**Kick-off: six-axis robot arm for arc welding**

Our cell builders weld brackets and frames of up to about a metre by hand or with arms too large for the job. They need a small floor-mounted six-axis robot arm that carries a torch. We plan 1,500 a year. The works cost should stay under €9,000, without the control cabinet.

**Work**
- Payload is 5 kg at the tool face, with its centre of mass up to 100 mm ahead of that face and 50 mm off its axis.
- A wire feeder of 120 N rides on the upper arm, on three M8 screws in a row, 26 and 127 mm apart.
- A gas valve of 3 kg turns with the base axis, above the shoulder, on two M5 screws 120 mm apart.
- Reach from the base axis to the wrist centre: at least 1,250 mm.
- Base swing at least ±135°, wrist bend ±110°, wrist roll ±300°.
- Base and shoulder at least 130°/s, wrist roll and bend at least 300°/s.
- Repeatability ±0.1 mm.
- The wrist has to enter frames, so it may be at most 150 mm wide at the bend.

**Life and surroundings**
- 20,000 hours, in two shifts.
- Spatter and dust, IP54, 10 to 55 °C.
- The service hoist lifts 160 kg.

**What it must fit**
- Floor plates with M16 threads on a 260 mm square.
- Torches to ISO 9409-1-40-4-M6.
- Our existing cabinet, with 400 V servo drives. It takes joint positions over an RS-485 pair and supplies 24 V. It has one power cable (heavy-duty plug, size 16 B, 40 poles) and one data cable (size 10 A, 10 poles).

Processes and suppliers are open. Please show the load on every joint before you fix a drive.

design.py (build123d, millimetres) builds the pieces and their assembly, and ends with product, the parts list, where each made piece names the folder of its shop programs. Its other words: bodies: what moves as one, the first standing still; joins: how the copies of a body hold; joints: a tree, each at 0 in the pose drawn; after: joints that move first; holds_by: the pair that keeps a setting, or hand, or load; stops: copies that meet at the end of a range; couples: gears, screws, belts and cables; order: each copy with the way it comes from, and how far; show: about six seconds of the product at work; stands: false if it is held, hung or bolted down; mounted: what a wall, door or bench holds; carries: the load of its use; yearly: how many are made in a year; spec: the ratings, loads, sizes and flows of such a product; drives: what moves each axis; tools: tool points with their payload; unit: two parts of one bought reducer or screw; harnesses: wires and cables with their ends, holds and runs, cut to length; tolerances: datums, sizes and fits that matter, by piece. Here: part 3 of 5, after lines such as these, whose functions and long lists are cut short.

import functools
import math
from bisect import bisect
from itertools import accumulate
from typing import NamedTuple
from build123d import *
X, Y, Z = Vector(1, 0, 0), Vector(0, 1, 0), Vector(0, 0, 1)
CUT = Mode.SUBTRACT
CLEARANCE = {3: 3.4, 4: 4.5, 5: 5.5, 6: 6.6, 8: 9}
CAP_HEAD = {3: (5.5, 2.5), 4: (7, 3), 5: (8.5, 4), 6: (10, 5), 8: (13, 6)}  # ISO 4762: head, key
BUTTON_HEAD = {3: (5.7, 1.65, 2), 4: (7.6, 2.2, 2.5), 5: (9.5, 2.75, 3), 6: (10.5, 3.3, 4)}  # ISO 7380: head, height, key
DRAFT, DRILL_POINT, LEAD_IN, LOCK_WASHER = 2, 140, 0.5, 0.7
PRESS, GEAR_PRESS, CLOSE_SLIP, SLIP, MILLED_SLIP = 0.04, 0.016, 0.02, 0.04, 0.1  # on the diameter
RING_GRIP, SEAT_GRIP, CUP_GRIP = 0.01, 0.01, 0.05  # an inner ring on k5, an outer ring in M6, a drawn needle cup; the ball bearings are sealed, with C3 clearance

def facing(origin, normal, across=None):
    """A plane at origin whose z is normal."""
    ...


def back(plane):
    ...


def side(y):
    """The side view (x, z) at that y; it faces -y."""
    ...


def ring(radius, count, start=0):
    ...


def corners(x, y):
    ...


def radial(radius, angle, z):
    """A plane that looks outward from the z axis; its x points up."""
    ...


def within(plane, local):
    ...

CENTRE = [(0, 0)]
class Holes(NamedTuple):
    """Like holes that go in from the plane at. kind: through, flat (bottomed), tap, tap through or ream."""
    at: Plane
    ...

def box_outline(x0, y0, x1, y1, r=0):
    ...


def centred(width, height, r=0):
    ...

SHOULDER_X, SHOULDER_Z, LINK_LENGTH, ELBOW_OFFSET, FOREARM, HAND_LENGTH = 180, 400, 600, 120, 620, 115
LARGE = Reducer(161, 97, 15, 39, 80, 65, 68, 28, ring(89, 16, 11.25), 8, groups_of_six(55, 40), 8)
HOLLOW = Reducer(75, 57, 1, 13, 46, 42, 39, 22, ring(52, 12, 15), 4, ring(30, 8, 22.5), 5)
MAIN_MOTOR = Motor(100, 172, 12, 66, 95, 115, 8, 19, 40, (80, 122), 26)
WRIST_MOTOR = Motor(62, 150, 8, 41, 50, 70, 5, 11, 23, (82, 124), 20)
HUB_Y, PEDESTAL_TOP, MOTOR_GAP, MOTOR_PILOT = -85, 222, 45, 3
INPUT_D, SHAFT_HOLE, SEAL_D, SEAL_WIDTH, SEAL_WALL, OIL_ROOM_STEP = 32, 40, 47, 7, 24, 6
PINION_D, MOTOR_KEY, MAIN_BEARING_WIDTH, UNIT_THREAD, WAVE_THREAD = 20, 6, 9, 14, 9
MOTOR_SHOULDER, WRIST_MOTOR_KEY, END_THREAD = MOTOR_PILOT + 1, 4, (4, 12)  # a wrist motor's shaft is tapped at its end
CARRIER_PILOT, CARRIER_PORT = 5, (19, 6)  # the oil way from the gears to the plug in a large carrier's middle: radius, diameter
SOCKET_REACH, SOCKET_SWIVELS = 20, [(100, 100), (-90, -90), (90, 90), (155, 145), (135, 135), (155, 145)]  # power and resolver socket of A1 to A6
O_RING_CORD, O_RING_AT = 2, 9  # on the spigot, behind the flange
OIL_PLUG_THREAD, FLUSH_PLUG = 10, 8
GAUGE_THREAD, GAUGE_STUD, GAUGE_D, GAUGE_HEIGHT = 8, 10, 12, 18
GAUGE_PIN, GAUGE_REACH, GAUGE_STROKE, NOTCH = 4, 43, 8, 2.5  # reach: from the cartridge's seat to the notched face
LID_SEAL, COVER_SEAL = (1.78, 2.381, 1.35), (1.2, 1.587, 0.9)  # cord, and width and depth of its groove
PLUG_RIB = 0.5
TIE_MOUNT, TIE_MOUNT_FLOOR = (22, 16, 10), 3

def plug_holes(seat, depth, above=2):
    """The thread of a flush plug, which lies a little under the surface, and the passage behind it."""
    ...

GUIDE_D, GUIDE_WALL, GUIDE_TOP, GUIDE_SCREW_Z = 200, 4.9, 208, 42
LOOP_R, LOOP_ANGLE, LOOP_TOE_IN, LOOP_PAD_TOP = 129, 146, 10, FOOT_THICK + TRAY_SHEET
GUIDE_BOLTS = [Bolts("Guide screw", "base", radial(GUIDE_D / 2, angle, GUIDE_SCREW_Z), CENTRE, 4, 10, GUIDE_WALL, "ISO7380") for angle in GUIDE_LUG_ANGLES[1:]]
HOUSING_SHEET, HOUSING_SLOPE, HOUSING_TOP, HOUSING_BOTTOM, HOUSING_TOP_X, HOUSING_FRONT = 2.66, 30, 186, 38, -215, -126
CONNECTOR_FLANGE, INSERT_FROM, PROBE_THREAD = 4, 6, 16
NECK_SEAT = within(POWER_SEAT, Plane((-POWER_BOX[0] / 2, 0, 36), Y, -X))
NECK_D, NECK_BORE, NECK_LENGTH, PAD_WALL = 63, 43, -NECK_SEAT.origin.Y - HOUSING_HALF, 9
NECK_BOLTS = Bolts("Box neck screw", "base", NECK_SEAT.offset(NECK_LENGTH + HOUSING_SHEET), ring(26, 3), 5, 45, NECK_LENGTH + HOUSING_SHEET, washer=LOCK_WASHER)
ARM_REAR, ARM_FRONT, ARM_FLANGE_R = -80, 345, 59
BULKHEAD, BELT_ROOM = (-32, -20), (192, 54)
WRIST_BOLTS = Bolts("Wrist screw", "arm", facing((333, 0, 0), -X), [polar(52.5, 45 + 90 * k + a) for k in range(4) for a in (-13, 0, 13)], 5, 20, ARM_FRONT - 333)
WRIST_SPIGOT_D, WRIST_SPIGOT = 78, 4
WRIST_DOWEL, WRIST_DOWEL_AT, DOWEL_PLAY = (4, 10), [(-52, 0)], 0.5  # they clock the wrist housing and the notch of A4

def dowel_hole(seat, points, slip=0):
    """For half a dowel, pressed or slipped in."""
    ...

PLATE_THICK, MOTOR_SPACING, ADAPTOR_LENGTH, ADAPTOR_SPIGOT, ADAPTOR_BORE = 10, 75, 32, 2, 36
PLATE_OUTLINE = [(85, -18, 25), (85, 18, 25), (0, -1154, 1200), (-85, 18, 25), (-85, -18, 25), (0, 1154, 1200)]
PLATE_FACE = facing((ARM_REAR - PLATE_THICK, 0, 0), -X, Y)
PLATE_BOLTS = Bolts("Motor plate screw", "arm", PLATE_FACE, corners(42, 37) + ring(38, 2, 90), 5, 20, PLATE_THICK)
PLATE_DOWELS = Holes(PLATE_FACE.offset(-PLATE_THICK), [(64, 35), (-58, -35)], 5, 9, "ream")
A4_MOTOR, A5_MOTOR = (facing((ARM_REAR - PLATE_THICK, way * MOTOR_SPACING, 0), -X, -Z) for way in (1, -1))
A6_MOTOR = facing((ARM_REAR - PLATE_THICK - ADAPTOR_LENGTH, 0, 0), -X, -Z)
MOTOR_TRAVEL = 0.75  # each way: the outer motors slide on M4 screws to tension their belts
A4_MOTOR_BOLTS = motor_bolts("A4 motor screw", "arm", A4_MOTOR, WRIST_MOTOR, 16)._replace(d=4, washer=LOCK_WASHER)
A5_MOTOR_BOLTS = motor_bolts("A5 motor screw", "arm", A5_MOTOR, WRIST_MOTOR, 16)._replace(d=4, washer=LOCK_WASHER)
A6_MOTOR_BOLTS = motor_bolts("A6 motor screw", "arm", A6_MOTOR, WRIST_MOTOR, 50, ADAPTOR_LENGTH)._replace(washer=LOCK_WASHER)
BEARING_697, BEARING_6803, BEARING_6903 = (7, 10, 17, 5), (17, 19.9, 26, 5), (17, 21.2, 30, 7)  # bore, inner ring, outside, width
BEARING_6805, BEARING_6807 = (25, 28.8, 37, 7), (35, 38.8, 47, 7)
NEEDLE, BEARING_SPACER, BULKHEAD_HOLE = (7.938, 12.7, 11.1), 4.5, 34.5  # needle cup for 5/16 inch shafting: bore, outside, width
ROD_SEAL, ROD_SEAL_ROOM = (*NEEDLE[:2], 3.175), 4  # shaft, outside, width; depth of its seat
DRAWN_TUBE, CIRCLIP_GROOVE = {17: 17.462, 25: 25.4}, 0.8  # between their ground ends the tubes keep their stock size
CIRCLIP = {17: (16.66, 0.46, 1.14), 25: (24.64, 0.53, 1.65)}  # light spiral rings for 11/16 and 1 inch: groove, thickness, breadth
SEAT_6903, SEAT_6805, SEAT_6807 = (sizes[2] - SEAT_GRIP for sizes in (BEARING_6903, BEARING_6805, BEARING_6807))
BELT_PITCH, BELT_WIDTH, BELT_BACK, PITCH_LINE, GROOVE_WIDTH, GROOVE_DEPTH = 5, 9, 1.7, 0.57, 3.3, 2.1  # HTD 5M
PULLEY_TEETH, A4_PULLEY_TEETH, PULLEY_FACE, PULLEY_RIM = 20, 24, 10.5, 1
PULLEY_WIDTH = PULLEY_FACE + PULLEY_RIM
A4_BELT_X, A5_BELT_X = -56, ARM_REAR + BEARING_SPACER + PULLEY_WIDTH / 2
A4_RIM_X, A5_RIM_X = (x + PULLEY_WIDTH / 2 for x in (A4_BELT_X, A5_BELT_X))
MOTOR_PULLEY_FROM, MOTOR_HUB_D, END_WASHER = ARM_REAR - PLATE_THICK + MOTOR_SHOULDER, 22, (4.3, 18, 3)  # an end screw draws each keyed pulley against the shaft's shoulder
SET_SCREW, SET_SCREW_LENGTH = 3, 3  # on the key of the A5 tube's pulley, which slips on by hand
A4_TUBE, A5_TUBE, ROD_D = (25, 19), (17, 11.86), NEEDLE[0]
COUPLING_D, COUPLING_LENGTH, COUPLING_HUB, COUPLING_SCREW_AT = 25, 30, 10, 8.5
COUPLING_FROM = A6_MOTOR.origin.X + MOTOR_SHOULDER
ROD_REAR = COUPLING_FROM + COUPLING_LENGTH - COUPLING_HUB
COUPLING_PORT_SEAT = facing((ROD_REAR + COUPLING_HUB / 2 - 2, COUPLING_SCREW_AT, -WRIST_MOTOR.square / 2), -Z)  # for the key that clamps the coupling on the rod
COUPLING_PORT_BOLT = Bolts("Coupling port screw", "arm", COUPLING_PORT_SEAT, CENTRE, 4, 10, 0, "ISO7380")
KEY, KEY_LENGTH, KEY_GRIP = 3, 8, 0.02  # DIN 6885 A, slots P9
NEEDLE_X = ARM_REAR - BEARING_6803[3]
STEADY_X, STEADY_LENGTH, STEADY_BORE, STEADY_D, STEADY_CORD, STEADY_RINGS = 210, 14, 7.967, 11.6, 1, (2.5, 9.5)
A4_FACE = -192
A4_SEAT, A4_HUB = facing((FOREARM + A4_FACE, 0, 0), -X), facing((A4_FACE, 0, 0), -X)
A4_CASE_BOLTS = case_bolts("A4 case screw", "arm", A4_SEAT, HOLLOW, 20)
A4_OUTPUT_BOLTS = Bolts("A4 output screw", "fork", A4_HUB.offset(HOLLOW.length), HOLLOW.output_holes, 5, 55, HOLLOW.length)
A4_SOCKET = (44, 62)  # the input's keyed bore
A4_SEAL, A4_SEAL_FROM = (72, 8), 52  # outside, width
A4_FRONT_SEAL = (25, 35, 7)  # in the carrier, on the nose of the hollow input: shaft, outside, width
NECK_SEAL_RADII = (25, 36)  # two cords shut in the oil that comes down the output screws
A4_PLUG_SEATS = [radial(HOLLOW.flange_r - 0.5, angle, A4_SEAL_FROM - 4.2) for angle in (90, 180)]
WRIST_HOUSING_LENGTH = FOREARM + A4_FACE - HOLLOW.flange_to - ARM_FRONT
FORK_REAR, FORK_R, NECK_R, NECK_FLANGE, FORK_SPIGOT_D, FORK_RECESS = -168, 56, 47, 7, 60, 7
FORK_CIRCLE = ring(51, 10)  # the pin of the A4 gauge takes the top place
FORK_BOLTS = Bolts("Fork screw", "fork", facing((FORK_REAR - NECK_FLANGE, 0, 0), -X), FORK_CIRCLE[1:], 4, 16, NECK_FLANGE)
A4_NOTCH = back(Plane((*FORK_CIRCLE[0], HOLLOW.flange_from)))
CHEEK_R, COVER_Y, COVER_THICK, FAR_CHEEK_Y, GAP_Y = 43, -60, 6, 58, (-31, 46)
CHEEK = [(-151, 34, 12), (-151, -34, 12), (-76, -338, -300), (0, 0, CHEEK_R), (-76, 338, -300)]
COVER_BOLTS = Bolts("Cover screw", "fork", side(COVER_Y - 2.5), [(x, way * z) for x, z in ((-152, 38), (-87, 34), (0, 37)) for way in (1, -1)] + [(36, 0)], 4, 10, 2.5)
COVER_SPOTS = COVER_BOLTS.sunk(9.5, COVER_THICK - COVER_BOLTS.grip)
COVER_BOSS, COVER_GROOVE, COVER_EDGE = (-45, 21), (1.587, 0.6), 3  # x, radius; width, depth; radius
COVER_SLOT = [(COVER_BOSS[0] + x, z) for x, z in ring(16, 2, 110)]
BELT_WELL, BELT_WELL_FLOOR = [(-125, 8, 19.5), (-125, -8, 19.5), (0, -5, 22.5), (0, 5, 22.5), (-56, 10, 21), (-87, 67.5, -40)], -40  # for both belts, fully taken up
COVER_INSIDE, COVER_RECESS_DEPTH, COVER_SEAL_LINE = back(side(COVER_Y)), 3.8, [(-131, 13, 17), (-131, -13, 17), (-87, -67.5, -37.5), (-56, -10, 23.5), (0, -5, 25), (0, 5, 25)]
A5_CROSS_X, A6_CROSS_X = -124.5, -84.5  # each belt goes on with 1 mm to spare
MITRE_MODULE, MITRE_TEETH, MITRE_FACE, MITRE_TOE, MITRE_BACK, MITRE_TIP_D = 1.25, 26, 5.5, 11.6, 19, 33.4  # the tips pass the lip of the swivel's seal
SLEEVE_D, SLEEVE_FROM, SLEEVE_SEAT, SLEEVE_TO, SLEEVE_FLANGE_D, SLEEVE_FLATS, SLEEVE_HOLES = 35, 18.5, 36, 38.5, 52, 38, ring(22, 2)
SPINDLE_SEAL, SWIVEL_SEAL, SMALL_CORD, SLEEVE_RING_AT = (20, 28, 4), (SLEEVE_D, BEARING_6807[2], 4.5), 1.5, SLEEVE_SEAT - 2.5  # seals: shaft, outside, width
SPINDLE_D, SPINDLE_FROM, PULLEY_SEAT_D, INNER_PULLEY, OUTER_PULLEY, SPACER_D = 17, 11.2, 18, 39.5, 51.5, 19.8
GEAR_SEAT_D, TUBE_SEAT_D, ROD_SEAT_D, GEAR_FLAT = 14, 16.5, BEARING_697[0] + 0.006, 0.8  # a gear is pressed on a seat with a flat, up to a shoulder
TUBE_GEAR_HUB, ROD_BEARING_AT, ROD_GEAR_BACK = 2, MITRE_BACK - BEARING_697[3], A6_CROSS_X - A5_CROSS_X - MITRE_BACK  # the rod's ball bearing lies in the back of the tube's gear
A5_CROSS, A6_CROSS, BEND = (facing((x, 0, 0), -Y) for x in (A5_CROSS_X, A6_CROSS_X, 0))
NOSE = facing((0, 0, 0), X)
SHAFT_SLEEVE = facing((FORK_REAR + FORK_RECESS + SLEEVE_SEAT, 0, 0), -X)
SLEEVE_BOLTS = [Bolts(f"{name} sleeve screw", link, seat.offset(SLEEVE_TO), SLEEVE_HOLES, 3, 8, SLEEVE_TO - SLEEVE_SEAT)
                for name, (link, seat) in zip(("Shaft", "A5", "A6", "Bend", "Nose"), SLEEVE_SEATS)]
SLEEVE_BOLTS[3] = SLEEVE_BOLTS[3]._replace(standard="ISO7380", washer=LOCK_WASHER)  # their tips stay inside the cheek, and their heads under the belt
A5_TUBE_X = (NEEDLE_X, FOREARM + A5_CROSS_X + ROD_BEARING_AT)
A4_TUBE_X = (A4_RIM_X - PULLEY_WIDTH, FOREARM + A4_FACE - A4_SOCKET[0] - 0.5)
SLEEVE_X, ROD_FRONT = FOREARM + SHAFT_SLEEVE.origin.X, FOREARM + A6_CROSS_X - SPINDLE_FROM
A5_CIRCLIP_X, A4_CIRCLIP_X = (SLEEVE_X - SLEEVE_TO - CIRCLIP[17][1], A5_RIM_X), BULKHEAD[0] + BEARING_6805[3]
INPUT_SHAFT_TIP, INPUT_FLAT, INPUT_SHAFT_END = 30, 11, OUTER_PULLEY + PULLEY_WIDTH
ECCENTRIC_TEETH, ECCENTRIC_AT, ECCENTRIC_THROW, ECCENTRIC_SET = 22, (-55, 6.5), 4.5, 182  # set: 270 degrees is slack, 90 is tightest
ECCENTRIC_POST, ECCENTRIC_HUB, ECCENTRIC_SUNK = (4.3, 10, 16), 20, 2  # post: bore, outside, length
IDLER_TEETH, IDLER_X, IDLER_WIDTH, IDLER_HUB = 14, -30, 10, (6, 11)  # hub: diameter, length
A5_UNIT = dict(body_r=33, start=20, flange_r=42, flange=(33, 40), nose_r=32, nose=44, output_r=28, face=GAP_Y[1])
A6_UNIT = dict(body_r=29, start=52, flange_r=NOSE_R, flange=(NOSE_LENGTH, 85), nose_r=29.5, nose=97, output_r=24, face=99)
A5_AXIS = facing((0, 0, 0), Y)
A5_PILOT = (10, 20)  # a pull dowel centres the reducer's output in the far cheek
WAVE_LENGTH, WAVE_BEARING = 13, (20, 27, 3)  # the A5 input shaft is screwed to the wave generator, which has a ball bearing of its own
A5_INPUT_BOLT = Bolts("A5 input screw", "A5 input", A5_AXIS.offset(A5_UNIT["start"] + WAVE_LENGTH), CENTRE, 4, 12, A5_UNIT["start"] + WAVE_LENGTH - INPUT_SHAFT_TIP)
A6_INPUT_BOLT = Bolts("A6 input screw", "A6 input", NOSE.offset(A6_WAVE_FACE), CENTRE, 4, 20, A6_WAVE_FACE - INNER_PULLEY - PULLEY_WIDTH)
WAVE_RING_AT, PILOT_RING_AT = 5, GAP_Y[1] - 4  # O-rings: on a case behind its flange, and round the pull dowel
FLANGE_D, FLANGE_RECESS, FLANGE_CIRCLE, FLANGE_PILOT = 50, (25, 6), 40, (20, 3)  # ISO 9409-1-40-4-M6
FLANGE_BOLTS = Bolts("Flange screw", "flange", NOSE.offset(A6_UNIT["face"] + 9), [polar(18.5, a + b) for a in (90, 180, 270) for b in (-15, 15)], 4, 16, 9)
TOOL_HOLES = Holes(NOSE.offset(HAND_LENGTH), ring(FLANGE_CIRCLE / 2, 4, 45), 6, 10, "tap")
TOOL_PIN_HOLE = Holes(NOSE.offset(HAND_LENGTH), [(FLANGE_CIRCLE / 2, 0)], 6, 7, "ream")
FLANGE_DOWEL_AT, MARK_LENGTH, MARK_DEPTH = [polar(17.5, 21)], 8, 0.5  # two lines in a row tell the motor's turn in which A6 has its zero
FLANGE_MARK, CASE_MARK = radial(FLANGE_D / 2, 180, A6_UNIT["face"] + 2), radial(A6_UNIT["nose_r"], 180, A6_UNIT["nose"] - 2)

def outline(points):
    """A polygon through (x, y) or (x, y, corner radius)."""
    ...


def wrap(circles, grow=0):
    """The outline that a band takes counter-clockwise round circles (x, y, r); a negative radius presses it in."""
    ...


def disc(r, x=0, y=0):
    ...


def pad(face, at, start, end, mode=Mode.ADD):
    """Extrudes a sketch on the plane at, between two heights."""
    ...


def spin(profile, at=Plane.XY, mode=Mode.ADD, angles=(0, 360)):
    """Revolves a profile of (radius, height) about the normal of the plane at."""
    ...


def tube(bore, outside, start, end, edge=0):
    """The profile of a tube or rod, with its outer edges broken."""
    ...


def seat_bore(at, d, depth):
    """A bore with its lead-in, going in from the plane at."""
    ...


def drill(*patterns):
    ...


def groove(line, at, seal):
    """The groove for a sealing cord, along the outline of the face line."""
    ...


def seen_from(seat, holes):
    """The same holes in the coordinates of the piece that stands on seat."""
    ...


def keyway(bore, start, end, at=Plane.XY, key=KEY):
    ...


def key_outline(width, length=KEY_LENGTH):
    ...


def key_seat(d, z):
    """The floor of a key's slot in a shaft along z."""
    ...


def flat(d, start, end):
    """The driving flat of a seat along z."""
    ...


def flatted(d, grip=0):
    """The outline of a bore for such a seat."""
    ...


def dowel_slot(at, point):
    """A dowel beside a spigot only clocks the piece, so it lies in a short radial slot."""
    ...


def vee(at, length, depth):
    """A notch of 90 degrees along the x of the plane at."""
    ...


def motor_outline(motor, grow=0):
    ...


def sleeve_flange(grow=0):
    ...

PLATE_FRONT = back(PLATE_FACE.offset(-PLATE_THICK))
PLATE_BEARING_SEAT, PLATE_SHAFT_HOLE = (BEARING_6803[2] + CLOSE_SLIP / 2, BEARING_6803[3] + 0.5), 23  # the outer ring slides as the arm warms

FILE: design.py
PLATE_HOLES = [PLATE_BOLTS.clear(), PLATE_DOWELS._replace(at=PLATE_FACE, d=PLATE_DOWELS.d + 0.02, depth=PLATE_THICK + 1),
               *(bolts.tapped(PLATE_THICK) for bolts in (A4_MOTOR_BOLTS, A5_MOTOR_BOLTS, A6_MOTOR_BOLTS))]


def motor_slot():
    return wrap([(0, way * MOTOR_TRAVEL, (WRIST_MOTOR.pilot_d + MILLED_SLIP) / 2) for way in (1, -1)])


def make_motor_plate():
    with BuildPart() as plate:
        pad(wrap(PLATE_OUTLINE), PLATE_FACE, -PLATE_THICK, 0)
        for seat in (A4_MOTOR, A5_MOTOR):
            pad(motor_slot(), seat, -PLATE_THICK, 0, CUT)
        seat_bore(PLATE_FACE, WRIST_MOTOR.pilot_d, ADAPTOR_SPIGOT + 0.5)
        seat_bore(PLATE_FRONT, *PLATE_BEARING_SEAT)
        drill(Holes(PLATE_FACE, CENTRE, PLATE_SHAFT_HOLE, PLATE_THICK), *PLATE_HOLES)
    return plate.part


COUPLING_PORT = COUPLING_PORT_BOLT.tapped(18)


def make_motor_adaptor():
    with BuildPart() as adaptor:
        pad(motor_outline(WRIST_MOTOR), A6_MOTOR, -ADAPTOR_LENGTH, 0)
        pad(disc((WRIST_MOTOR.pilot_d - SLIP) / 2), PLATE_FACE, -ADAPTOR_SPIGOT, 0)
        seat_bore(A6_MOTOR, WRIST_MOTOR.pilot_d, MOTOR_PILOT + 1)
        drill(Holes(A6_MOTOR, CENTRE, ADAPTOR_BORE, ADAPTOR_LENGTH + ADAPTOR_SPIGOT), A6_MOTOR_BOLTS.clear(skip=WRIST_MOTOR.flange))
        drill(COUPLING_PORT)
    return adaptor.part


def make_fork_cover():
    outside = side(COVER_Y - COVER_THICK)
    x, r = COVER_BOSS
    with BuildPart() as cover:
        pad(wrap(CHEEK), outside, -COVER_THICK, 0)
        fillet(cover.edges().group_by(Axis.Y)[0], COVER_EDGE)
        pad(wrap(BELT_WELL), side(COVER_Y), 0, COVER_RECESS_DEPTH, CUT)
        groove(wrap(COVER_SEAL_LINE), COVER_INSIDE, COVER_SEAL)
        pad(disc(r + COVER_GROOVE[0] / 2, x) - disc(r - COVER_GROOVE[0] / 2, x), outside, -COVER_GROOVE[1], 0, CUT)
        pad(wrap([(*end, COVER_GROOVE[0] / 2) for end in COVER_SLOT]), outside, -COVER_GROOVE[1], 0, CUT)
        drill(COVER_BOLTS.clear(), COVER_SPOTS)
    return cover.part


# ================================================================ turned pieces
def pulley_r(teeth):
    return round(teeth * BELT_PITCH / math.tau - PITCH_LINE, 2)


def pulley_profile(bore, teeth, hub=()):
    """The rim starts at z = 0 and the teeth follow it; hub: the outline behind the rim."""
    r = pulley_r(teeth)
    return [(bore / 2, hub[0][1] if hub else 0), *hub, (r + 2, 0), (r + 2, PULLEY_RIM), (r, PULLEY_RIM), (r, PULLEY_WIDTH), (bore / 2, PULLEY_WIDTH)]


def pulley_grooves(teeth, start=PULLEY_RIM):
    root = pulley_r(teeth) - GROOVE_DEPTH + GROOVE_WIDTH / 2
    gap = wrap([(root, 0, GROOVE_WIDTH / 2), (root + 4, 0, GROOVE_WIDTH / 2)])
    extrude([Pos(0, 0, start) * Rot(0, 0, 360 * k / teeth) * gap for k in range(teeth)], PULLEY_FACE, dir=Z, mode=CUT)


def motor_pulley_profile(belt_x):
    """Of a motor's pulley whose belt runs at that x."""
    return pulley_profile(WRIST_MOTOR.shaft_d, PULLEY_TEETH, [(MOTOR_HUB_D / 2, MOTOR_PULLEY_FROM - belt_x + PULLEY_WIDTH / 2), (MOTOR_HUB_D / 2, 0)])


def seat_start(d, z, edge=0.3):
    return [(d / 2 - edge, z), (d / 2, z + edge)]


def seat_end(d, z, edge=0.3):
    return [(d / 2, z - edge), (d / 2 - edge, z)]


def circlip_groove(d, shoulder, way=1):
    """Between a tube's ground end and its drawn middle, which lies that way along z and backs the ring."""
    root, edge = CIRCLIP[d][0] / 2, shoulder - way * CIRCLIP_GROOVE
    return [((d + RING_GRIP) / 2, edge), (root, edge), (root, shoulder), (DRAWN_TUBE[d] / 2, shoulder)][::way]


def spindle_profile(pulley, bore=0):
    """Gear seat, bearing seat, collar and pulley seat."""
    journal, end = SPINDLE_D + RING_GRIP, pulley + PULLEY_WIDTH
    inside = [(NEEDLE[1] / 2 + 0.3, end), (NEEDLE[1] / 2, end - 0.3), (NEEDLE[1] / 2, BEND_SEAL_FROM), (bore / 2, BEND_SEAL_FROM)] if bore else [(0, end)]
    return [(bore / 2, SPINDLE_FROM), *seat_start(GEAR_SEAT_D, SPINDLE_FROM), (GEAR_SEAT_D / 2, MITRE_BACK), *seat_start(journal, MITRE_BACK), (journal / 2, SLEEVE_TO),
            (SPACER_D / 2, SLEEVE_TO), (SPACER_D / 2, pulley), (PULLEY_SEAT_D / 2, pulley), *seat_end(PULLEY_SEAT_D, end), *inside]


def pulley_key(pulley):
    return key_seat(PULLEY_SEAT_D, pulley + PULLEY_WIDTH / 2)


BEND_SPINDLE_BORE, SPINDLE_FLAT = 8.6, (GEAR_SEAT_D, SPINDLE_FROM - 2, MITRE_BACK - 0.5)
BEND_NEEDLE_FROM = INNER_PULLEY + PULLEY_WIDTH - NEEDLE[2]
BEND_SEAL_FROM, SPINDLE_THREAD = BEND_NEEDLE_FROM - ROD_SEAL_ROOM, seen_from(NOSE, A6_INPUT_BOLT.tapped())
A4_PULLEY_PROFILE = pulley_profile(A4_TUBE[0] + RING_GRIP - PRESS, A4_PULLEY_TEETH)
A5_PULLEY_PROFILE = pulley_profile(A5_TUBE[0] + RING_GRIP + CLOSE_SLIP, PULLEY_TEETH)
A5_PULLEY_SET = Holes(radial(pulley_r(PULLEY_TEETH), 0, PULLEY_WIDTH / 2), CENTRE, SET_SCREW, 6, "tap through")
WRIST_PULLEY_PROFILE = pulley_profile(PULLEY_SEAT_D - PRESS, PULLEY_TEETH)
SLEEVE_R, SLEEVE_SHOULDER = (SLEEVE_D - CLOSE_SLIP) / 2, (MITRE_BACK + BEARING_6903[3], SLEEVE_TO - BEARING_6903[3])
SLEEVE_PROFILE = [(SEAT_6903 / 2, SLEEVE_FROM), (SLEEVE_R - LEAD_IN, SLEEVE_FROM), (SLEEVE_R, SLEEVE_FROM + 2 * LEAD_IN), (SLEEVE_R, SLEEVE_SEAT), (SLEEVE_FLANGE_D / 2, SLEEVE_SEAT),
                  (SLEEVE_FLANGE_D / 2, SLEEVE_TO), (SEAT_6903 / 2, SLEEVE_TO), (SEAT_6903 / 2, SLEEVE_SHOULDER[1]), *((SPINDLE_SEAL[1] / 2, z) for z in SLEEVE_SHOULDER[::-1]),
                  (SEAT_6903 / 2, SLEEVE_SHOULDER[0])]
SLEEVE_GROOVE = (SLEEVE_D - 1.6 * SMALL_CORD, SLEEVE_RING_AT - 1, SLEEVE_RING_AT + 1)
INPUT_SHAFT_PROFILE = [(0, -INPUT_SHAFT_TIP), *seat_start(ROD_D, -INPUT_SHAFT_TIP), (ROD_D / 2, OUTER_PULLEY), (PULLEY_SEAT_D / 2, OUTER_PULLEY), *seat_end(PULLEY_SEAT_D, INPUT_SHAFT_END),
                       (0, INPUT_SHAFT_END)]
INPUT_SHAFT_FLAT, INPUT_SHAFT_THREAD = (ROD_D, -INPUT_SHAFT_TIP - 2, INPUT_FLAT - INPUT_SHAFT_TIP), seen_from(BEND, A5_INPUT_BOLT.tapped())
BEARING_SPACER_PROFILE = tube(SPINDLE_D + 0.1, SPACER_D, 0, BEARING_SPACER)
RUNNER_BORE = SPINDLE_D - RING_GRIP  # the lip seal's hard track is pressed on between the inner rings, so that no press force passes the balls
RUNNER_PROFILE = tube(RUNNER_BORE, SPINDLE_SEAL[0], *SLEEVE_SHOULDER, LEAD_IN)
PULLEY_SPACER_PROFILE = tube(A4_TUBE[0] + 0.1, BEARING_6805[1], A4_RIM_X, BULKHEAD[0])
PINION_SPACER_PROFILE = tube(TUBE_SEAT_D + 0.1, SPACER_D, SHAFT_SLEEVE.origin.X - MITRE_BACK - A5_CROSS_X, TUBE_GEAR_HUB)  # its length sets the A5 mesh
A4_JOURNAL, A5_JOURNAL, A4_NOSE_X = A4_TUBE[0] + RING_GRIP, A5_TUBE[0] + RING_GRIP, A4_SEAT.origin.X - A4_SOCKET[1] - 2
A4_TUBE_SKIN = [*seat_start(A4_JOURNAL, A4_TUBE_X[0], 0.4), *circlip_groove(A4_TUBE[0], A4_CIRCLIP_X + CIRCLIP[25][1]), (DRAWN_TUBE[25] / 2, A4_NOSE_X), (A4_JOURNAL / 2, A4_NOSE_X),
                *seat_end(A4_JOURNAL, A4_TUBE_X[1], 0.4)]
A5_TUBE_SKIN = [*seat_start(A5_JOURNAL, A5_TUBE_X[0]), *circlip_groove(A5_TUBE[0], A5_CIRCLIP_X[1] + CIRCLIP[17][1]), *circlip_groove(A5_TUBE[0], A5_CIRCLIP_X[0], -1),
                (A5_JOURNAL / 2, SLEEVE_X - MITRE_BACK - 0.2), (TUBE_SEAT_D / 2, SLEEVE_X - MITRE_BACK - 0.2), *seat_end(TUBE_SEAT_D, A5_TUBE_X[1])]
A5_TUBE_SEATS = [(NEEDLE[1], NEEDLE_X, NEEDLE_X + NEEDLE[2]), (ROD_SEAL[1], A5_TUBE_X[1] - ROD_SEAL_ROOM, A5_TUBE_X[1])]
STEADY_PROFILE = [*tube(STEADY_BORE, STEADY_D, 0, STEADY_LENGTH)[:3], (STEADY_D / 2 - 0.35, STEADY_LENGTH), (STEADY_BORE / 2, STEADY_LENGTH - 2.4)]
STEADY_GROOVES = [(A5_TUBE[1] - 1.6 * STEADY_CORD, z - 0.65, z + 0.65) for z in STEADY_RINGS]
ROD_SKIN = [*seat_start(ROD_D, ROD_REAR, 0.4), (ROD_D / 2, A5_TUBE_X[1]), (ROD_SEAT_D / 2, A5_TUBE_X[1]), *seat_end(ROD_SEAT_D, ROD_FRONT)]
A5_TUBE_FLAT, ROD_FLAT = (TUBE_SEAT_D, FOREARM + A5_CROSS_X + TUBE_GEAR_HUB + 0.5, A5_TUBE_X[1] + 2), (ROD_SEAT_D, FOREARM + A6_CROSS_X - ROD_GEAR_BACK + 0.5, ROD_FRONT + 2)
HOUSING_END, HOUSING_RING = HOLLOW.flange_to + WRIST_HOUSING_LENGTH, HOLLOW.flange_to + 9
HOUSING_FLOOR = HOLLOW.length + 1  # of the reducer's bore, with the oil ways behind it
WRIST_HOUSING_PROFILE = [(HOLLOW.spigot_r, HOLLOW.flange_to + 1), (HOLLOW.spigot_r + LEAD_IN, HOLLOW.flange_to), (HOLLOW.flange_r, HOLLOW.flange_to), (HOLLOW.flange_r, HOUSING_RING),
                         (HOLLOW.flange_r + 0.5, HOUSING_RING + 0.5), (HOLLOW.flange_r + 0.5, HOUSING_END - 13), (ARM_FLANGE_R, HOUSING_END - 11), (ARM_FLANGE_R, HOUSING_END),
                         ((WRIST_SPIGOT_D - SLIP) / 2, HOUSING_END), *tube(A4_SEAL[0] + 1, WRIST_SPIGOT_D - SLIP, 0, HOUSING_END + WRIST_SPIGOT, LEAD_IN)[3:],
                         (A4_SEAL[0] / 2 + 0.5, A4_SEAL_FROM + A4_SEAL[1] + 3), (A4_SEAL[0] / 2, A4_SEAL_FROM + A4_SEAL[1] + 1), (A4_SEAL[0] / 2, A4_SEAL_FROM),
                         (A4_SEAL[0] / 2 - 1, A4_SEAL_FROM), (A4_SEAL[0] / 2 - 1, HOUSING_FLOOR), (HOLLOW.spigot_r, HOUSING_FLOOR)]
PANEL_R, PANEL_Z, PANEL_RUN_OUT, PANEL_ANGLES = 55.5, (24, 56), 20, [(20 + 90 * k, 70 + 90 * k) for k in range(4)]  # four sunk panels between ribs
NECK_END, NECK_RECESS_D = A4_FACE - FORK_REAR, 52  # the recess takes the screw heads of the shaft's sleeve
WRIST_NECK_PROFILE = [*tube(NECK_RECESS_D, FORK_SPIGOT_D - SLIP, NECK_END - 3, 0, LEAD_IN)[:3], ((FORK_SPIGOT_D - SLIP) / 2, NECK_END), (FORK_R, NECK_END), (FORK_R, NECK_END + NECK_FLANGE),
                      (NECK_R, NECK_END + NECK_FLANGE), (NECK_R, 0), (HOLLOW.pilot_r + LEAD_IN, 0), (HOLLOW.pilot_r, -LEAD_IN), (HOLLOW.pilot_r, NECK_END), (NECK_RECESS_D / 2, NECK_END)]
TOOL_FLANGE_PROFILE = [*tube(FLANGE_PILOT[0], FLANGE_D, A6_UNIT["face"], HAND_LENGTH, LEAD_IN)[:-1], (FLANGE_RECESS[0] / 2 + LEAD_IN, HAND_LENGTH), (FLANGE_RECESS[0] / 2, HAND_LENGTH - LEAD_IN),
                       (FLANGE_RECESS[0] / 2, HAND_LENGTH - FLANGE_RECESS[1]), (FLANGE_PILOT[0] / 2, HAND_LENGTH - FLANGE_RECESS[1])]
GUIDE_TUBE_PROFILE = tube(GUIDE_D - 2 * GUIDE_WALL, GUIDE_D, LOOP_PAD_TOP, GUIDE_TOP)
BOX_NECK_PROFILE = tube(NECK_BORE, NECK_D, 0, NECK_LENGTH, LEAD_IN)
A4_TUBE_KEYS, A5_TUBE_KEY = [key_seat(A4_TUBE[0], x) for x in (A4_BELT_X, A4_TUBE_X[1] - 8)], key_seat(A5_TUBE[0], A5_BELT_X)


def turned(profile, *patterns, keys=(), flats=()):
    """A turned piece along z, with its holes, key slots and flats."""
    with BuildPart() as piece:
        spin(profile)
        for seat in keys:
            pad(key_outline(KEY - KEY_GRIP), seat, 0, KEY, CUT)
        for sizes in flats:
            flat(*sizes)
        if patterns:
            drill(*patterns)
    return piece.part


def pulley(profile, teeth, *patterns, key=KEY):
    with BuildPart() as wheel:
        add(turned(profile, *patterns))
        pulley_grooves(teeth)
        keyway(round(2 * profile[0][0]), profile[0][1], PULLEY_WIDTH, key=key)
    return wheel.part


def make_wrist_pulley():
    return pulley(WRIST_PULLEY_PROFILE, PULLEY_TEETH)


def make_a4_tube_pulley():
    return pulley(A4_PULLEY_PROFILE, A4_PULLEY_TEETH)


def make_a5_tube_pulley():
    return pulley(A5_PULLEY_PROFILE, PULLEY_TEETH, A5_PULLEY_SET)


def make_a4_motor_pulley():
    return pulley(motor_pulley_profile(A4_BELT_X), PULLEY_TEETH, key=WRIST_MOTOR_KEY)


def make_a5_motor_pulley():
    return pulley(motor_pulley_profile(A5_BELT_X), PULLEY_TEETH, key=WRIST_MOTOR_KEY)


def make_bearing_sleeve():
    with BuildPart() as sleeve:
        spin(SLEEVE_PROFILE)
        spin(tube(SLEEVE_GROOVE[0], SLEEVE_D, *SLEEVE_GROOVE[1:]), mode=CUT)
        pad(sleeve_flange(-0.2), Plane.XY, SLEEVE_FROM, SLEEVE_TO, Mode.INTERSECT)
        drill(seen_from(NOSE, SLEEVE_BOLTS[4].clear()))
    return sleeve.part


def make_short_spindle():
    return turned(spindle_profile(INNER_PULLEY), SPINDLE_THREAD, keys=[pulley_key(INNER_PULLEY)], flats=[SPINDLE_FLAT])


def make_long_spindle():
    return turned(spindle_profile(OUTER_PULLEY), keys=[pulley_key(OUTER_PULLEY)], flats=[SPINDLE_FLAT])


def make_bend_spindle():
    return turned(spindle_profile(INNER_PULLEY, BEND_SPINDLE_BORE), keys=[pulley_key(INNER_PULLEY)], flats=[SPINDLE_FLAT])


def make_a5_input_shaft():
    return turned(INPUT_SHAFT_PROFILE, INPUT_SHAFT_THREAD, keys=[pulley_key(OUTER_PULLEY)], flats=[INPUT_SHAFT_FLAT])


def with_bore(skin, bore):
    return [(bore / 2, skin[0][1]), *skin, (bore / 2, skin[-1][1])]


def make_a4_drive_tube():
    return turned(with_bore(A4_TUBE_SKIN, A4_TUBE[1]), keys=A4_TUBE_KEYS)


def make_a5_drive_tube():
    with BuildPart() as shaft:
        add(turned(with_bore(A5_TUBE_SKIN, A5_TUBE[1]), keys=[A5_TUBE_KEY], flats=[A5_TUBE_FLAT]))
        for seat in A5_TUBE_SEATS:
            spin(tube(0, *seat), mode=CUT)
    return shaft.part


def make_a6_drive_rod():
    return turned(with_bore(ROD_SKIN, 0), flats=[ROD_FLAT])


def make_steady_bush():
    with BuildPart() as bush:
        spin(STEADY_PROFILE)
        for root, start, end in STEADY_GROOVES:
            spin(tube(root, STEADY_D, start, end), mode=CUT)
    return bush.part


def make_bearing_spacer():
    return turned(BEARING_SPACER_PROFILE)


def make_seal_runner():
    return turned(RUNNER_PROFILE)


def make_pulley_spacer():
    return turned(PULLEY_SPACER_PROFILE)


def make_pinion_spacer():
    return turned(PINION_SPACER_PROFILE)


WRIST_HOUSING_HOLES = [seen_from(A4_SEAT, bolts.tapped()) for bolts in (A4_CASE_BOLTS, WRIST_BOLTS)]
WRIST_HOUSING_DOWELS = [dowel_hole(seat, WRIST_DOWEL_AT) for seat in (back(Plane.XY.offset(HOLLOW.flange_to)), Plane.XY.offset(HOUSING_END))]
A4_PLUG_HOLES = [holes for seat in A4_PLUG_SEATS for holes in plug_holes(seat, 23)]
WRIST_NECK_HOLES = [seen_from(A4_HUB, holes) for holes in (A4_OUTPUT_BOLTS.tapped(), FORK_BOLTS.clear()._replace(points=FORK_CIRCLE))]
TOOL_FLANGE_HOLES = [seen_from(NOSE, holes) for holes in (FLANGE_BOLTS.sunk(7.5, HAND_LENGTH - A6_UNIT["face"] - FLANGE_BOLTS.grip), FLANGE_BOLTS.clear(), TOOL_HOLES, TOOL_PIN_HOLE)]
FLANGE_DOWEL_HOLE = dowel_hole(back(Plane((*FLANGE_DOWEL_AT[0], A6_UNIT["face"]))), CENTRE)

GUIDE_TUBE_HOLES = [bolt.clear(GUIDE_WALL + 1) for bolt in GUIDE_BOLTS]
BOX_NECK_HOLES = [seen_from(NECK_SEAT, NECK_BOLTS.clear(skip=HOUSING_SHEET))]


def make_wrist_housing():
    with BuildPart() as housing:
        add(turned(WRIST_HOUSING_PROFILE, *WRIST_HOUSING_HOLES, *WRIST_HOUSING_DOWELS))
        for holes in A4_PLUG_HOLES:
            drill(holes)
        with BuildSketch(Plane.XY.offset(PANEL_Z[0])):
            for start, end in PANEL_ANGLES:
                SlotArc(Edge.make_circle(PANEL_R + PANEL_RUN_OUT, Plane.XY, start, end), 2 * PANEL_RUN_OUT)
        extrude(amount=PANEL_Z[1] - PANEL_Z[0], mode=CUT)
    return housing.part


def make_wrist_neck():
    with BuildPart() as neck:
        add(turned(WRIST_NECK_PROFILE, *WRIST_NECK_HOLES))
        for r in NECK_SEAL_RADII:
            groove(disc(r), Plane.XY, LID_SEAL)
    return neck.part


def make_tool_flange():
    with BuildPart() as flange:
        add(turned(TOOL_FLANGE_PROFILE, *TOOL_FLANGE_HOLES, FLANGE_DOWEL_HOLE))
        vee(FLANGE_MARK, MARK_LENGTH, MARK_DEPTH)
    return flange.part


def make_guide_tube():
    return turned(GUIDE_TUBE_PROFILE, *GUIDE_TUBE_HOLES)


def make_box_neck():
    return turned(BOX_NECK_PROFILE, *BOX_NECK_HOLES)


# ================================================================ bought pieces
def hexagon(across_flats):
    return outline(ring(across_flats / math.sqrt(3), 6))


@functools.cache
def make_screw(standard, d, length):
    head, height, key = (CAP_HEAD[d][0], d, CAP_HEAD[d][1]) if standard == "ISO4762" else BUTTON_HEAD[d]
    crown = [(head / 2, 0.9 * height), (0.45 * head, height)] if standard == "ISO4762" else [(head / 2, 0.15 * height), (0.42 * head, 0.6 * height), (0.25 * head, height)]
    with BuildPart() as screw:
        spin([(0, -length), (d / 2, -length), (d / 2, 0), (head / 2, 0), *crown, (0, height)])
        pad(hexagon(key), Plane.XY, 0.45 * height, height, CUT)
    return screw.part


def make_lock_washer(d):
    return turned(tube(d + 0.4, 1.6 * d + 1, 0, LOCK_WASHER))


def make_set_screw():
    with BuildPart() as screw:
        spin(tube(0, SET_SCREW, -SET_SCREW_LENGTH, 0, 0.4))
        pad(hexagon(1.5), Plane.XY, -1.2, 0, CUT)
    return screw.part


def make_key(size):
    with BuildPart() as key:
        pad(key_outline(size), Plane.XY, 0, size)
    return key.part


def make_circlip(d):
    root, thick, breadth = CIRCLIP[d]
    with BuildPart() as clip:
        spin(tube(root, root + 2 * breadth, 0, thick), angles=(15, 345))
    return clip.part


def make_coupling():
    """A bellows between two slit clamp hubs, with its screws, as one piece"""
    r, waves = COUPLING_D / 2, range(COUPLING_HUB, COUPLING_LENGTH - COUPLING_HUB, 2)
    with BuildPart() as coupling:
        spin(tube(ROD_D, COUPLING_D, 0, COUPLING_LENGTH, LEAD_IN))
        spin(tube(0, WRIST_MOTOR.shaft_d, 0, COUPLING_HUB), mode=CUT)
        spin(tube(0, COUPLING_D - 8, waves.start, waves.stop), mode=CUT)
        for z in waves:
            spin(tube(COUPLING_D - 6.5, COUPLING_D, z + 0.4, z + 1.6), mode=CUT)
        keyway(WRIST_MOTOR.shaft_d, 0, COUPLING_HUB, key=WRIST_MOTOR_KEY)
        for start, screw in ((0, 5), (waves.stop + 0.5, COUPLING_PORT_SEAT.origin.X - COUPLING_FROM)):
            pad(outline(box_outline(-0.5, -r, 0.5, 0)), Plane.XY, start, start + COUPLING_HUB - 0.5, CUT)
            head = facing((-5, -COUPLING_SCREW_AT, screw), -X)
            spin(tube(0, 3, -8, 0), head)
            pad(hexagon(2.5), head, 0, r, CUT)
    return coupling.part


def make_gauge():
    """Cartridge and pin of a zeroing gauge."""
    r, tip, collar = GAUGE_PIN / 2, GAUGE_STROKE - GAUGE_REACH - NOTCH, (GAUGE_STROKE + 2, GAUGE_STROKE + 4)
    with BuildPart() as cartridge:
        spin(tube(0, GAUGE_THREAD, -GAUGE_STUD, 1, LEAD_IN))
        pad(hexagon(GAUGE_D - 1.5), Plane.XY, 0, 8)
        spin(tube(0, GAUGE_D - 2, 7, GAUGE_HEIGHT, LEAD_IN))
        spin(tube(0, GAUGE_PIN + SLIP, -GAUGE_STUD, GAUGE_HEIGHT), mode=CUT)
        spin(tube(0, GAUGE_PIN + 3, collar[0] - GAUGE_STROKE, collar[1]), mode=CUT)
    return cartridge.part, turned([(0, tip), (r, tip + GAUGE_PIN), (r, collar[0]), (r + 1.3, collar[0]), (r + 1.3, collar[1]), (r, collar[1]), (r, GAUGE_HEIGHT), (0, GAUGE_HEIGHT)])


def make_bearing(bore, inner, outside, width):
    """Inner ring, and outer ring with balls and seals as one piece"""
    return turned(tube(bore, inner, 0, width)), turned(tube(inner + 0.1, outside, 0, width, 0.3))


def make_needle_bearing():
    return turned(tube(NEEDLE[0] + SLIP, NEEDLE[1] + CUP_GRIP, 0, NEEDLE[2], 0.3))


def make_motor(motor):
    """Housing, stator, rotor, brake and resolver of a servo motor."""
    half, shaft, cap, room = motor.square / 2, motor.shaft_d / 2, motor.length - 14, 0.42 * motor.square
    stack, brake, resolver = (motor.flange + 8, 0.55 * motor.length), (0.6 * motor.length, 0.76 * motor.length), (0.8 * motor.length, cap - 3)
    notch = motor.holes[0][0] - CAP_HEAD[motor.screw][0] / 2 - 0.5
    with BuildPart() as housing:
        pad(motor_outline(motor), Plane.XY, 0, cap)
        for turn in range(0, 360, 90):
            pad(Rot(0, 0, turn) * outline(box_outline(notch, notch, motor.square, motor.square, 4)), Plane.XY, motor.flange, cap, CUT)
        for z in (motor.flange + 1, 0.36 * motor.length, 0.59 * motor.length + 9):
            pad(motor_outline(motor, 1) - motor_outline(motor, -0.8), Plane.XY, z, z + 1.5, CUT)
        loft([Plane.XY.offset(z) * outline(ring(r / math.cos(math.pi / 8), 8, 22.5)) for z, r in ((cap, half - 2), (motor.length - 2, half - 6))], ruled=True)
        spin([(0, cap), (0.2 * motor.square, cap), (0.2 * motor.square, motor.length - 2), (0.15 * motor.square, motor.length), (0, motor.length)])
        spin(tube(0, motor.pilot_d - 0.02, -MOTOR_PILOT, 1, LEAD_IN))
        spin([(0, -MOTOR_PILOT), (shaft + 2.05, -MOTOR_PILOT), (shaft + 2.05, motor.flange), (room, motor.flange), (room, cap), (shaft + 0.55, cap), (shaft + 0.55, cap + 8), (0, cap + 8)], mode=CUT)
        drill(Holes(Plane.XY.offset(motor.flange), motor.holes, CLEARANCE[motor.screw], motor.flange))
    with BuildPart() as rotor:
        spin([(0, -motor.shaft), (shaft, -motor.shaft), (shaft, -MOTOR_SHOULDER), (shaft + 2, -MOTOR_SHOULDER), (shaft + 2, stack[0]), (0.6 * room, stack[0]), (0.6 * room, stack[1]),
              (shaft + 0.5, stack[1]), (shaft + 0.5, cap + 7.9), (0, cap + 7.9)])
        if motor is WRIST_MOTOR:
            pad(key_outline(WRIST_MOTOR_KEY, 16), radial(shaft, 0, -13.5), -2.5, 1.5)
            drill(Holes(back(Plane.XY.offset(-motor.shaft)), CENTRE, *END_THREAD))
        else:
            pad(key_outline(MOTOR_KEY, 28), radial(shaft, 0, -22), -3, 2.5)
    return (housing.part, turned(tube(1.2 * room + 1, 2 * room, *stack)), rotor.part, turned(tube(motor.shaft_d + 2, 2 * room, *brake)), turned(tube(motor.shaft_d + 2, 1.2 * room, resolver[0], cap)))


def make_motor_socket(d):
    """An angled socket that swivels on the motor's side; its mouth looks along x."""
    with BuildPart() as socket:
        pad(outline(centred(d, d, 3)), Plane.XY, 0, d + 6)
        spin(tube(0, d - 4, 0, SOCKET_REACH), facing((0, 0, d / 2 + 5), X))
    return socket.part


def socket_seats(seat, motor, swivels):
    return [Plane(seat.location * radial(motor.square / 2, 0, z).location * Rot(0, 0, angle)) for z, angle in zip(motor.sockets, swivels)]


def make_reducer(unit):
    """Case, carrier, input and one of the two main bearings of a cycloidal reducer."""
    hollow, gap = unit is HOLLOW, 0.05
    collar = (INPUT_D if hollow else PINION_D) + 8
    neck = math.hypot(*unit.case_holes[0]) - CAP_HEAD[unit.case_screw][0] / 2 - 1.5
    seal, race = unit.flange_to + O_RING_AT, (unit.carrier_r - (4 if hollow else 8), unit.carrier_r + 4)
    with BuildPart() as case:
        spin(tube(0, 2 * unit.flange_r, unit.flange_from, unit.flange_to, 0.8))
        spin(tube(0, 2 * unit.spigot_r - 0.02, unit.flange_to - 2, unit.length, 1))
        if not hollow:
            spin(tube(0, 2 * neck, 4, unit.flange_from + 2, 1))
            spin(tube(2 * unit.flange_r - 2, 2 * unit.flange_r, unit.flange_from + 7, unit.flange_from + 9), mode=CUT)
        spin(tube(0, 2 * (unit.carrier_r + gap), 0, unit.length), mode=CUT)
        spin(tube(2 * unit.spigot_r - 1.6 * O_RING_CORD, 2 * unit.spigot_r, seal - 1.4, seal + 1.4), mode=CUT)
        for z in main_bearing_heights(unit):
            spin(tube(0, 2 * race[1], z, z + MAIN_BEARING_WIDTH), mode=CUT)
        screws = Holes(back(Plane.XY.offset(unit.flange_from)), unit.case_holes, CLEARANCE[unit.case_screw], unit.flange_to - unit.flange_from)
        drill(screws, screws._replace(points=unit.jacking_holes, d=5))
        if hollow:
            dowel_slot(Plane.XY.offset(unit.flange_to), *WRIST_DOWEL_AT)
            vee(A4_NOTCH, 4, NOTCH)
    with BuildPart() as carrier:
        spin([*tube(0, 2 * unit.pilot_r - 0.02, -CARRIER_PILOT, 0, LEAD_IN)[:3], (unit.pilot_r - 0.01, 0), (unit.carrier_r, 0), (unit.carrier_r, unit.length), (0, unit.length)])
        spin(tube(0, INPUT_D + 2 * gap, -CARRIER_PILOT, unit.length) if hollow else tube(0, PINION_D + 2 * gap, 16 - gap, unit.length), mode=CUT)
        spin(tube(0, collar + 2 * gap, 18 - gap, 26 + gap), mode=CUT)
        for z in main_bearing_heights(unit):
            spin(tube(2 * (race[0] - gap), 2 * race[1], z - gap, z + MAIN_BEARING_WIDTH + gap), mode=CUT)
        drill(Holes(back(Plane.XY), unit.output_holes, *((CLEARANCE[unit.output_screw], unit.length) if hollow else (unit.output_screw, UNIT_THREAD))))
        if hollow:
            seat_bore(back(Plane.XY.offset(-CARRIER_PILOT)), A4_FRONT_SEAL[1], CARRIER_PILOT + A4_FRONT_SEAL[2])
        if unit is LARGE:
            r, d = CARRIER_PORT
            spin([(0, -CARRIER_PILOT), (FLUSH_PLUG / 2, -CARRIER_PILOT), (FLUSH_PLUG / 2, 6), (r + d, 6), (r + d, 10), (0, 10)], mode=CUT)
            drill(Holes(Plane.XY.offset(unit.length), ring(r, 3, 60), d, unit.length - 10))
    with BuildPart() as gear:
        spin(tube(collar - 12, collar, 18, 26))
        if hollow:
            spin(tube(A4_TUBE[1], INPUT_D, A4_FRONT_SEAL[2] + 2, A4_SOCKET[1], LEAD_IN))
            spin(tube(A4_TUBE[1], A4_FRONT_SEAL[0], 0, A4_SOCKET[0], 2 * LEAD_IN))
            seat_bore(Plane.XY.offset(A4_SOCKET[1]), A4_TUBE[0] + SLIP, A4_SOCKET[1] - A4_SOCKET[0])
            keyway(A4_TUBE[0], *A4_SOCKET)
        else:
            mouth = unit.length + MOTOR_GAP - MOTOR_PILOT - 1
            spin([(0, 16), (PINION_D / 2, 16), (PINION_D / 2, unit.length + 0.1), (INPUT_D / 2, unit.length + 0.1), *tube(0, INPUT_D, 0, mouth, 1)[3:]])
            seat_bore(Plane.XY.offset(mouth), MAIN_MOTOR.shaft_d, 37)
            keyway(MAIN_MOTOR.shaft_d, mouth - 37, mouth, key=MOTOR_KEY)
    return case.part, carrier.part, gear.part, turned(tube(2 * race[0], 2 * race[1], 0, MAIN_BEARING_WIDTH))


def main_bearing_heights(unit):
    return unit.flange_from + 2, unit.length - MAIN_BEARING_WIDTH - 3


PILOT_GROOVE_D = A5_PILOT[0] + 1.6 * SMALL_CORD
WAVE_BEARING_PROFILE = tube(*WAVE_BEARING[:2], A5_UNIT["start"] + 0.5, A5_UNIT["start"] + WAVE_BEARING[2] + 0.5)


def make_strain_wave(unit, bolts, output_bolts):
    """Circular spline with case, flexspline with output, and wave generator."""
    start, wave, on_bend = unit["start"], unit["output_r"] - 4, unit is A5_UNIT
    hub, hub_r, mouth = (start, 12, 12.05) if on_bend else (INNER_PULLEY, 14, wave + 1)  # the A6 unit is open behind, and goes on over its generator
    seal = unit["flange"][0] - WAVE_RING_AT
    with BuildPart() as case:
        spin([(mouth, start), (unit["body_r"] - 0.01, start), (unit["body_r"] - 0.01, unit["flange"][0]), (unit["flange_r"], unit["flange"][0]), (unit["flange_r"], unit["flange"][1]),
              (unit["nose_r"], unit["flange"][1]), (unit["nose_r"], unit["nose"]), (unit["output_r"] + 0.05, unit["nose"]), (unit["output_r"] + 0.05, start + 4), (mouth, start + 4)])
        spin(tube(2 * unit["body_r"] - 1.6 * O_RING_CORD, 2 * unit["body_r"], seal - 1.4, seal + 1.4), mode=CUT)
        spin(tube(0, 2 * unit["output_r"] + 6.1, unit["nose"] - 7.05, unit["nose"] - 1.95), mode=CUT)
        drill(Holes(Plane.XY.offset(unit["flange"][1]), bolts.points, CLEARANCE[bolts.d], bolts.grip))
        if on_bend:
            spin(WAVE_BEARING_PROFILE, mode=CUT)
        else:
            vee(CASE_MARK, MARK_LENGTH / 4, MARK_DEPTH)
    with BuildPart() as output:
        spin([(wave + 0.05, start + 5), (unit["output_r"], start + 5), (unit["output_r"], unit["face"]), (0, unit["face"]), (0, unit["face"] - 11), (wave + 0.05, unit["face"] - 11)])
        spin(tube(0, 2 * unit["output_r"] + 6, unit["nose"] - 7, unit["nose"] - 2))
        face = Plane.XY.offset(unit["face"])
        if on_bend:
            drill(Holes(face, CENTRE, A5_PILOT[0] + CLOSE_SLIP, 11))
            spin(tube(0, PILOT_GROOVE_D, PILOT_RING_AT - 1, PILOT_RING_AT + 1), mode=CUT)
        else:
            spin(tube(0, FLANGE_PILOT[0] - 0.02, unit["face"] - 1, unit["face"] + FLANGE_PILOT[1], LEAD_IN))
            dowel_slot(face, *FLANGE_DOWEL_AT)
        drill(Holes(face, output_bolts.points, output_bolts.d, WAVE_THREAD))
    with BuildPart() as generator:
        spin([(0, hub), (hub_r, hub), (hub_r, start + 4.1), (wave, start + 4.1), (wave, start + WAVE_LENGTH), (0, start + WAVE_LENGTH)])
        if on_bend:
            pad(flatted(ROD_D), Plane.XY, start, INPUT_SHAFT_TIP, CUT)
            spin(tube(WAVE_BEARING[0] - 0.1, WAVE_BEARING[1], start + 0.45, start + WAVE_BEARING[2] + 0.55), mode=CUT)
            drill(seen_from(A5_AXIS, A5_INPUT_BOLT.clear()))
        else:
            seat_bore(back(Plane.XY.offset(hub)), PULLEY_SEAT_D + CLOSE_SLIP, PULLEY_WIDTH + 1)
            keyway(PULLEY_SEAT_D, hub, hub + PULLEY_WIDTH)
            drill(seen_from(NOSE, A6_INPUT_BOLT.clear()))
    return case.part, output.part, generator.part


def make_mitre_gear(seat_d, start=MITRE_TOE, end=MITRE_BACK, turn=0):
    """Apex at the origin, back face toward +z, a tooth on +x. Its bore runs from start to end, with the flat turned so far."""
    m, cone = MITRE_MODULE, MITRE_MODULE * MITRE_TEETH / math.sqrt(2)
    flank = [(-1.4 * m, 0.98 * m), (-0.5 * m, 0.88 * m), (0, 0.74 * m), (0.5 * m, 0.55 * m), (m, 0.31 * m)]  # height over the pitch cone, half thickness
    on_cone = lambda height, f: (f * (cone + height) / math.sqrt(2), f * (cone - height) / math.sqrt(2))
    toe, root = 1 - MITRE_FACE / cone, -1.25 * m
    across = lambda f: Wire.make_polygon([(on_cone(h, f)[0], way * w * f, on_cone(h, f)[1]) for way in (1, -1) for h, w in flank[::way]])
    tooth = Solid.make_loft([across(toe + 0.002), across(0.998)], ruled=True)
    with BuildPart() as gear:
        spin([(0, start), (10.6, start), (10.6, on_cone(root, toe)[1]), on_cone(root, toe), on_cone(root, 1), (14.2, MITRE_BACK - 0.7),
              (SPACER_D / 2, MITRE_BACK - 0.7), (SPACER_D / 2, MITRE_BACK), (0, MITRE_BACK)])
        with PolarLocations(0, MITRE_TEETH):
            add(tooth)
        spin(tube(MITRE_TIP_D, SLEEVE_D + 1, MITRE_TOE, MITRE_BACK), mode=CUT)
        if end > MITRE_BACK:
            spin(tube(0, BEARING_697[1], MITRE_BACK, end))
        if end < MITRE_BACK:
            seat_bore(Plane.XY.offset(MITRE_BACK), BEARING_697[2] - SEAT_GRIP, MITRE_BACK - end)
        pad(Rot(0, 0, turn) * flatted(seat_d, GEAR_PRESS), Plane.XY, start, end, CUT)
        mouth = start if end < MITRE_BACK else end - 1
        spin(tube(0, seat_d - GEAR_PRESS, mouth, mouth + 1), mode=CUT)
    return gear.part


def idler_wheel(hub, teeth):
    length = IDLER_HUB[1]
    with BuildPart() as wheel:
        spin(tube(hub + 0.1, 2 * pulley_r(teeth), (length - IDLER_WIDTH) / 2, (length + IDLER_WIDTH) / 2))
        spin(tube(0, hub + 3.1, 2.95, length - 2.95), mode=CUT)
        pulley_grooves(teeth, 0)
    return wheel.part


def make_idler():
    d, length = IDLER_HUB
    with BuildPart() as hub:
        spin(tube(3.1, d, 0, length))
        spin(tube(d, d + 3, 3, length - 3))
    return hub.part, idler_wheel(d, IDLER_TEETH)


def make_eccentric_idler():
    """The same on an eccentric hub, which a hexagon key turns about the screw on its -x side"""
    d, length, screw = ECCENTRIC_HUB, IDLER_HUB[1], [(-ECCENTRIC_THROW, 0)]
    with BuildPart() as hub:
        spin(tube(0, d, 0, length))
        spin(tube(d, d + 3, 3, length - 3))
        drill(Holes(Plane.XY.offset(length), screw, ECCENTRIC_POST[0], length), Holes(Plane.XY.offset(length), screw, 8, ECCENTRIC_SUNK, "flat"))
        pad(Pos(ECCENTRIC_THROW, 0) * hexagon(4), Plane.XY, length - 5, length, CUT)
    return hub.part, idler_wheel(d, ECCENTRIC_TEETH)


def make_belt(centres, first, second, *idler):
    """A toothed belt round pulleys at the origin and on +x, and an idler (x, y, r); its teeth are drawn on the free runs only"""
    wheels = [(0, 0, pulley_r(first)), (centres, 0, pulley_r(second)), *idler]
    runs = wrap(wheels, -0.4).edges().filter_by(GeomType.LINE)
    teeth = [Pos(run @ (along / run.length)) * disc(1.5) for run in runs for along in range(10, int(run.length) - 8, BELT_PITCH)]
    with BuildPart() as belt:
        pad(wrap(wheels, BELT_BACK) - wrap(wheels) + teeth, Plane.XY, -BELT_WIDTH / 2, BELT_WIDTH / 2)
    return belt.part


def make_wrist_belt(x, idler, teeth):
    return make_belt(-x, PULLEY_TEETH, PULLEY_TEETH, (idler.origin.X - x, idler.origin.Z, pulley_r(teeth)))


def make_block_clamp(bore, pitch, width, height, length, grip, screw):
    """Both halves as one piece"""
    with BuildPart() as clamp:
        pad(outline(centred(width, length, 8)), Plane.XY, 0, height)
        fillet(clamp.edges().group_by(Axis.Z)[-1], 3)
        pad(outline(centred(width + 2, length + 2)) - outline(centred(width - 1.6, length - 1.6, 7.2)), Plane.XY, height / 2 - 0.5, height / 2 + 0.5, CUT)
        pad(disc(bore / 2, 0, height / 2), Plane.XZ, -length, length, CUT)
        drill(Holes(Plane.XY.offset(grip), ring(pitch / 2, 2), CLEARANCE[6], grip), Holes(Plane.XY.offset(height), ring(pitch / 2, 2), 11, height - grip))
    return clamp.part


def make_ring_clamp(bore, pitch, width, height, length, grip, screw, tilt):
    """Foot, locked pivot and band as one piece"""
    band = Plane(Pos(0, 0, height / 2) * Rot(tilt, 0, 0) * Plane.XZ.location)
    with BuildPart() as clamp:
        pad(outline(centred(width, length, 4)), Plane.XY, 0, grip)
        loft([Plane.XY.offset(grip) * outline(centred(18, length - 4)), within(band, side(2 - bore / 2)) * outline(centred(18, length - 4))], ruled=True)
        pad(disc(bore / 2 + 2.5), band, -length / 2, length / 2)
        pad(disc(bore / 2), band, -length, length, CUT)
        drill(Holes(Plane.XY.offset(grip), ring(pitch / 2, 2), CLEARANCE[6], grip))
    return clamp.part


def make_tie_mount():
    length, width, height = TIE_MOUNT
    with BuildPart() as mount:
        pad(outline(centred(width, length, 3)), Plane.XY, 0, height)
        pad(outline(centred(width, 9)), Plane.XY, height - 5, height - 2.5, CUT)
        drill(Holes(Plane.XY.offset(TIE_MOUNT_FLOOR), CENTRE, CLEARANCE[4], TIE_MOUNT_FLOOR), Holes(Plane.XY.offset(height), CENTRE, 7.6, height - TIE_MOUNT_FLOOR))
    return mount.part


def make_connector(length, width, height, pitch, window):
    """A heavy-duty bulkhead housing with its locking levers, and its contact insert."""
    with BuildPart() as housing:
        pad(outline(centred(pitch[0] + 11, width + 1, 4)), Plane.XY, 0, CONNECTOR_FLANGE)
        pad(outline(centred(length, width, 4)), Plane.XY, 0, height)
        for way in (1, -1):
            lever = wrap([(way * length / 5, height / 2, 5), (way * (length / 2 + 6), height + 8, 3)])
            for y in (width / 2, -width / 2 - 1.5):
                pad(lever, Plane.XZ, y, y + 1.5)
            pad(disc(2.5, way * length / 5, height / 2), Plane.XZ, -width / 2 - 3, width / 2 + 3)
        pad(outline(centred(*window, 4.5)), Plane.XY, 0, height, CUT)
        drill(Holes(Plane.XY.offset(CONNECTOR_FLANGE), corners(pitch[0] / 2, pitch[1] / 2), CLEARANCE[4 if width > 40 else 3], CONNECTOR_FLANGE))
    with BuildPart() as insert:
        pad(outline(centred(*window, 4.5)), Plane.XY, INSERT_FROM, height + 4)
        drill(Holes(Plane.XY.offset(height + 4), [(window[0] * (i - 4.5) / 11, window[1] * (k - 1.5) / 5) for i in range(10) for k in range(4) if width > 40 or i % 2 and k % 3], 2.5, 6))
    return housing.part, insert.part


def make_cap(hole, head, height, shank):
    """A push-in cap with two ribs on its shank."""
    ribs = [point for z in (-shank, -shank / 2) for point in ((hole / 2, z), (hole / 2 + PLUG_RIB, z + 0.4 * shank), (hole / 2, z + 0.4 * shank))]
    return turned([(0, -shank), *ribs, (hole / 2, 0), (head / 2, 0), (head / 2, height, min(height - 1, head / 3)), (0, height)])
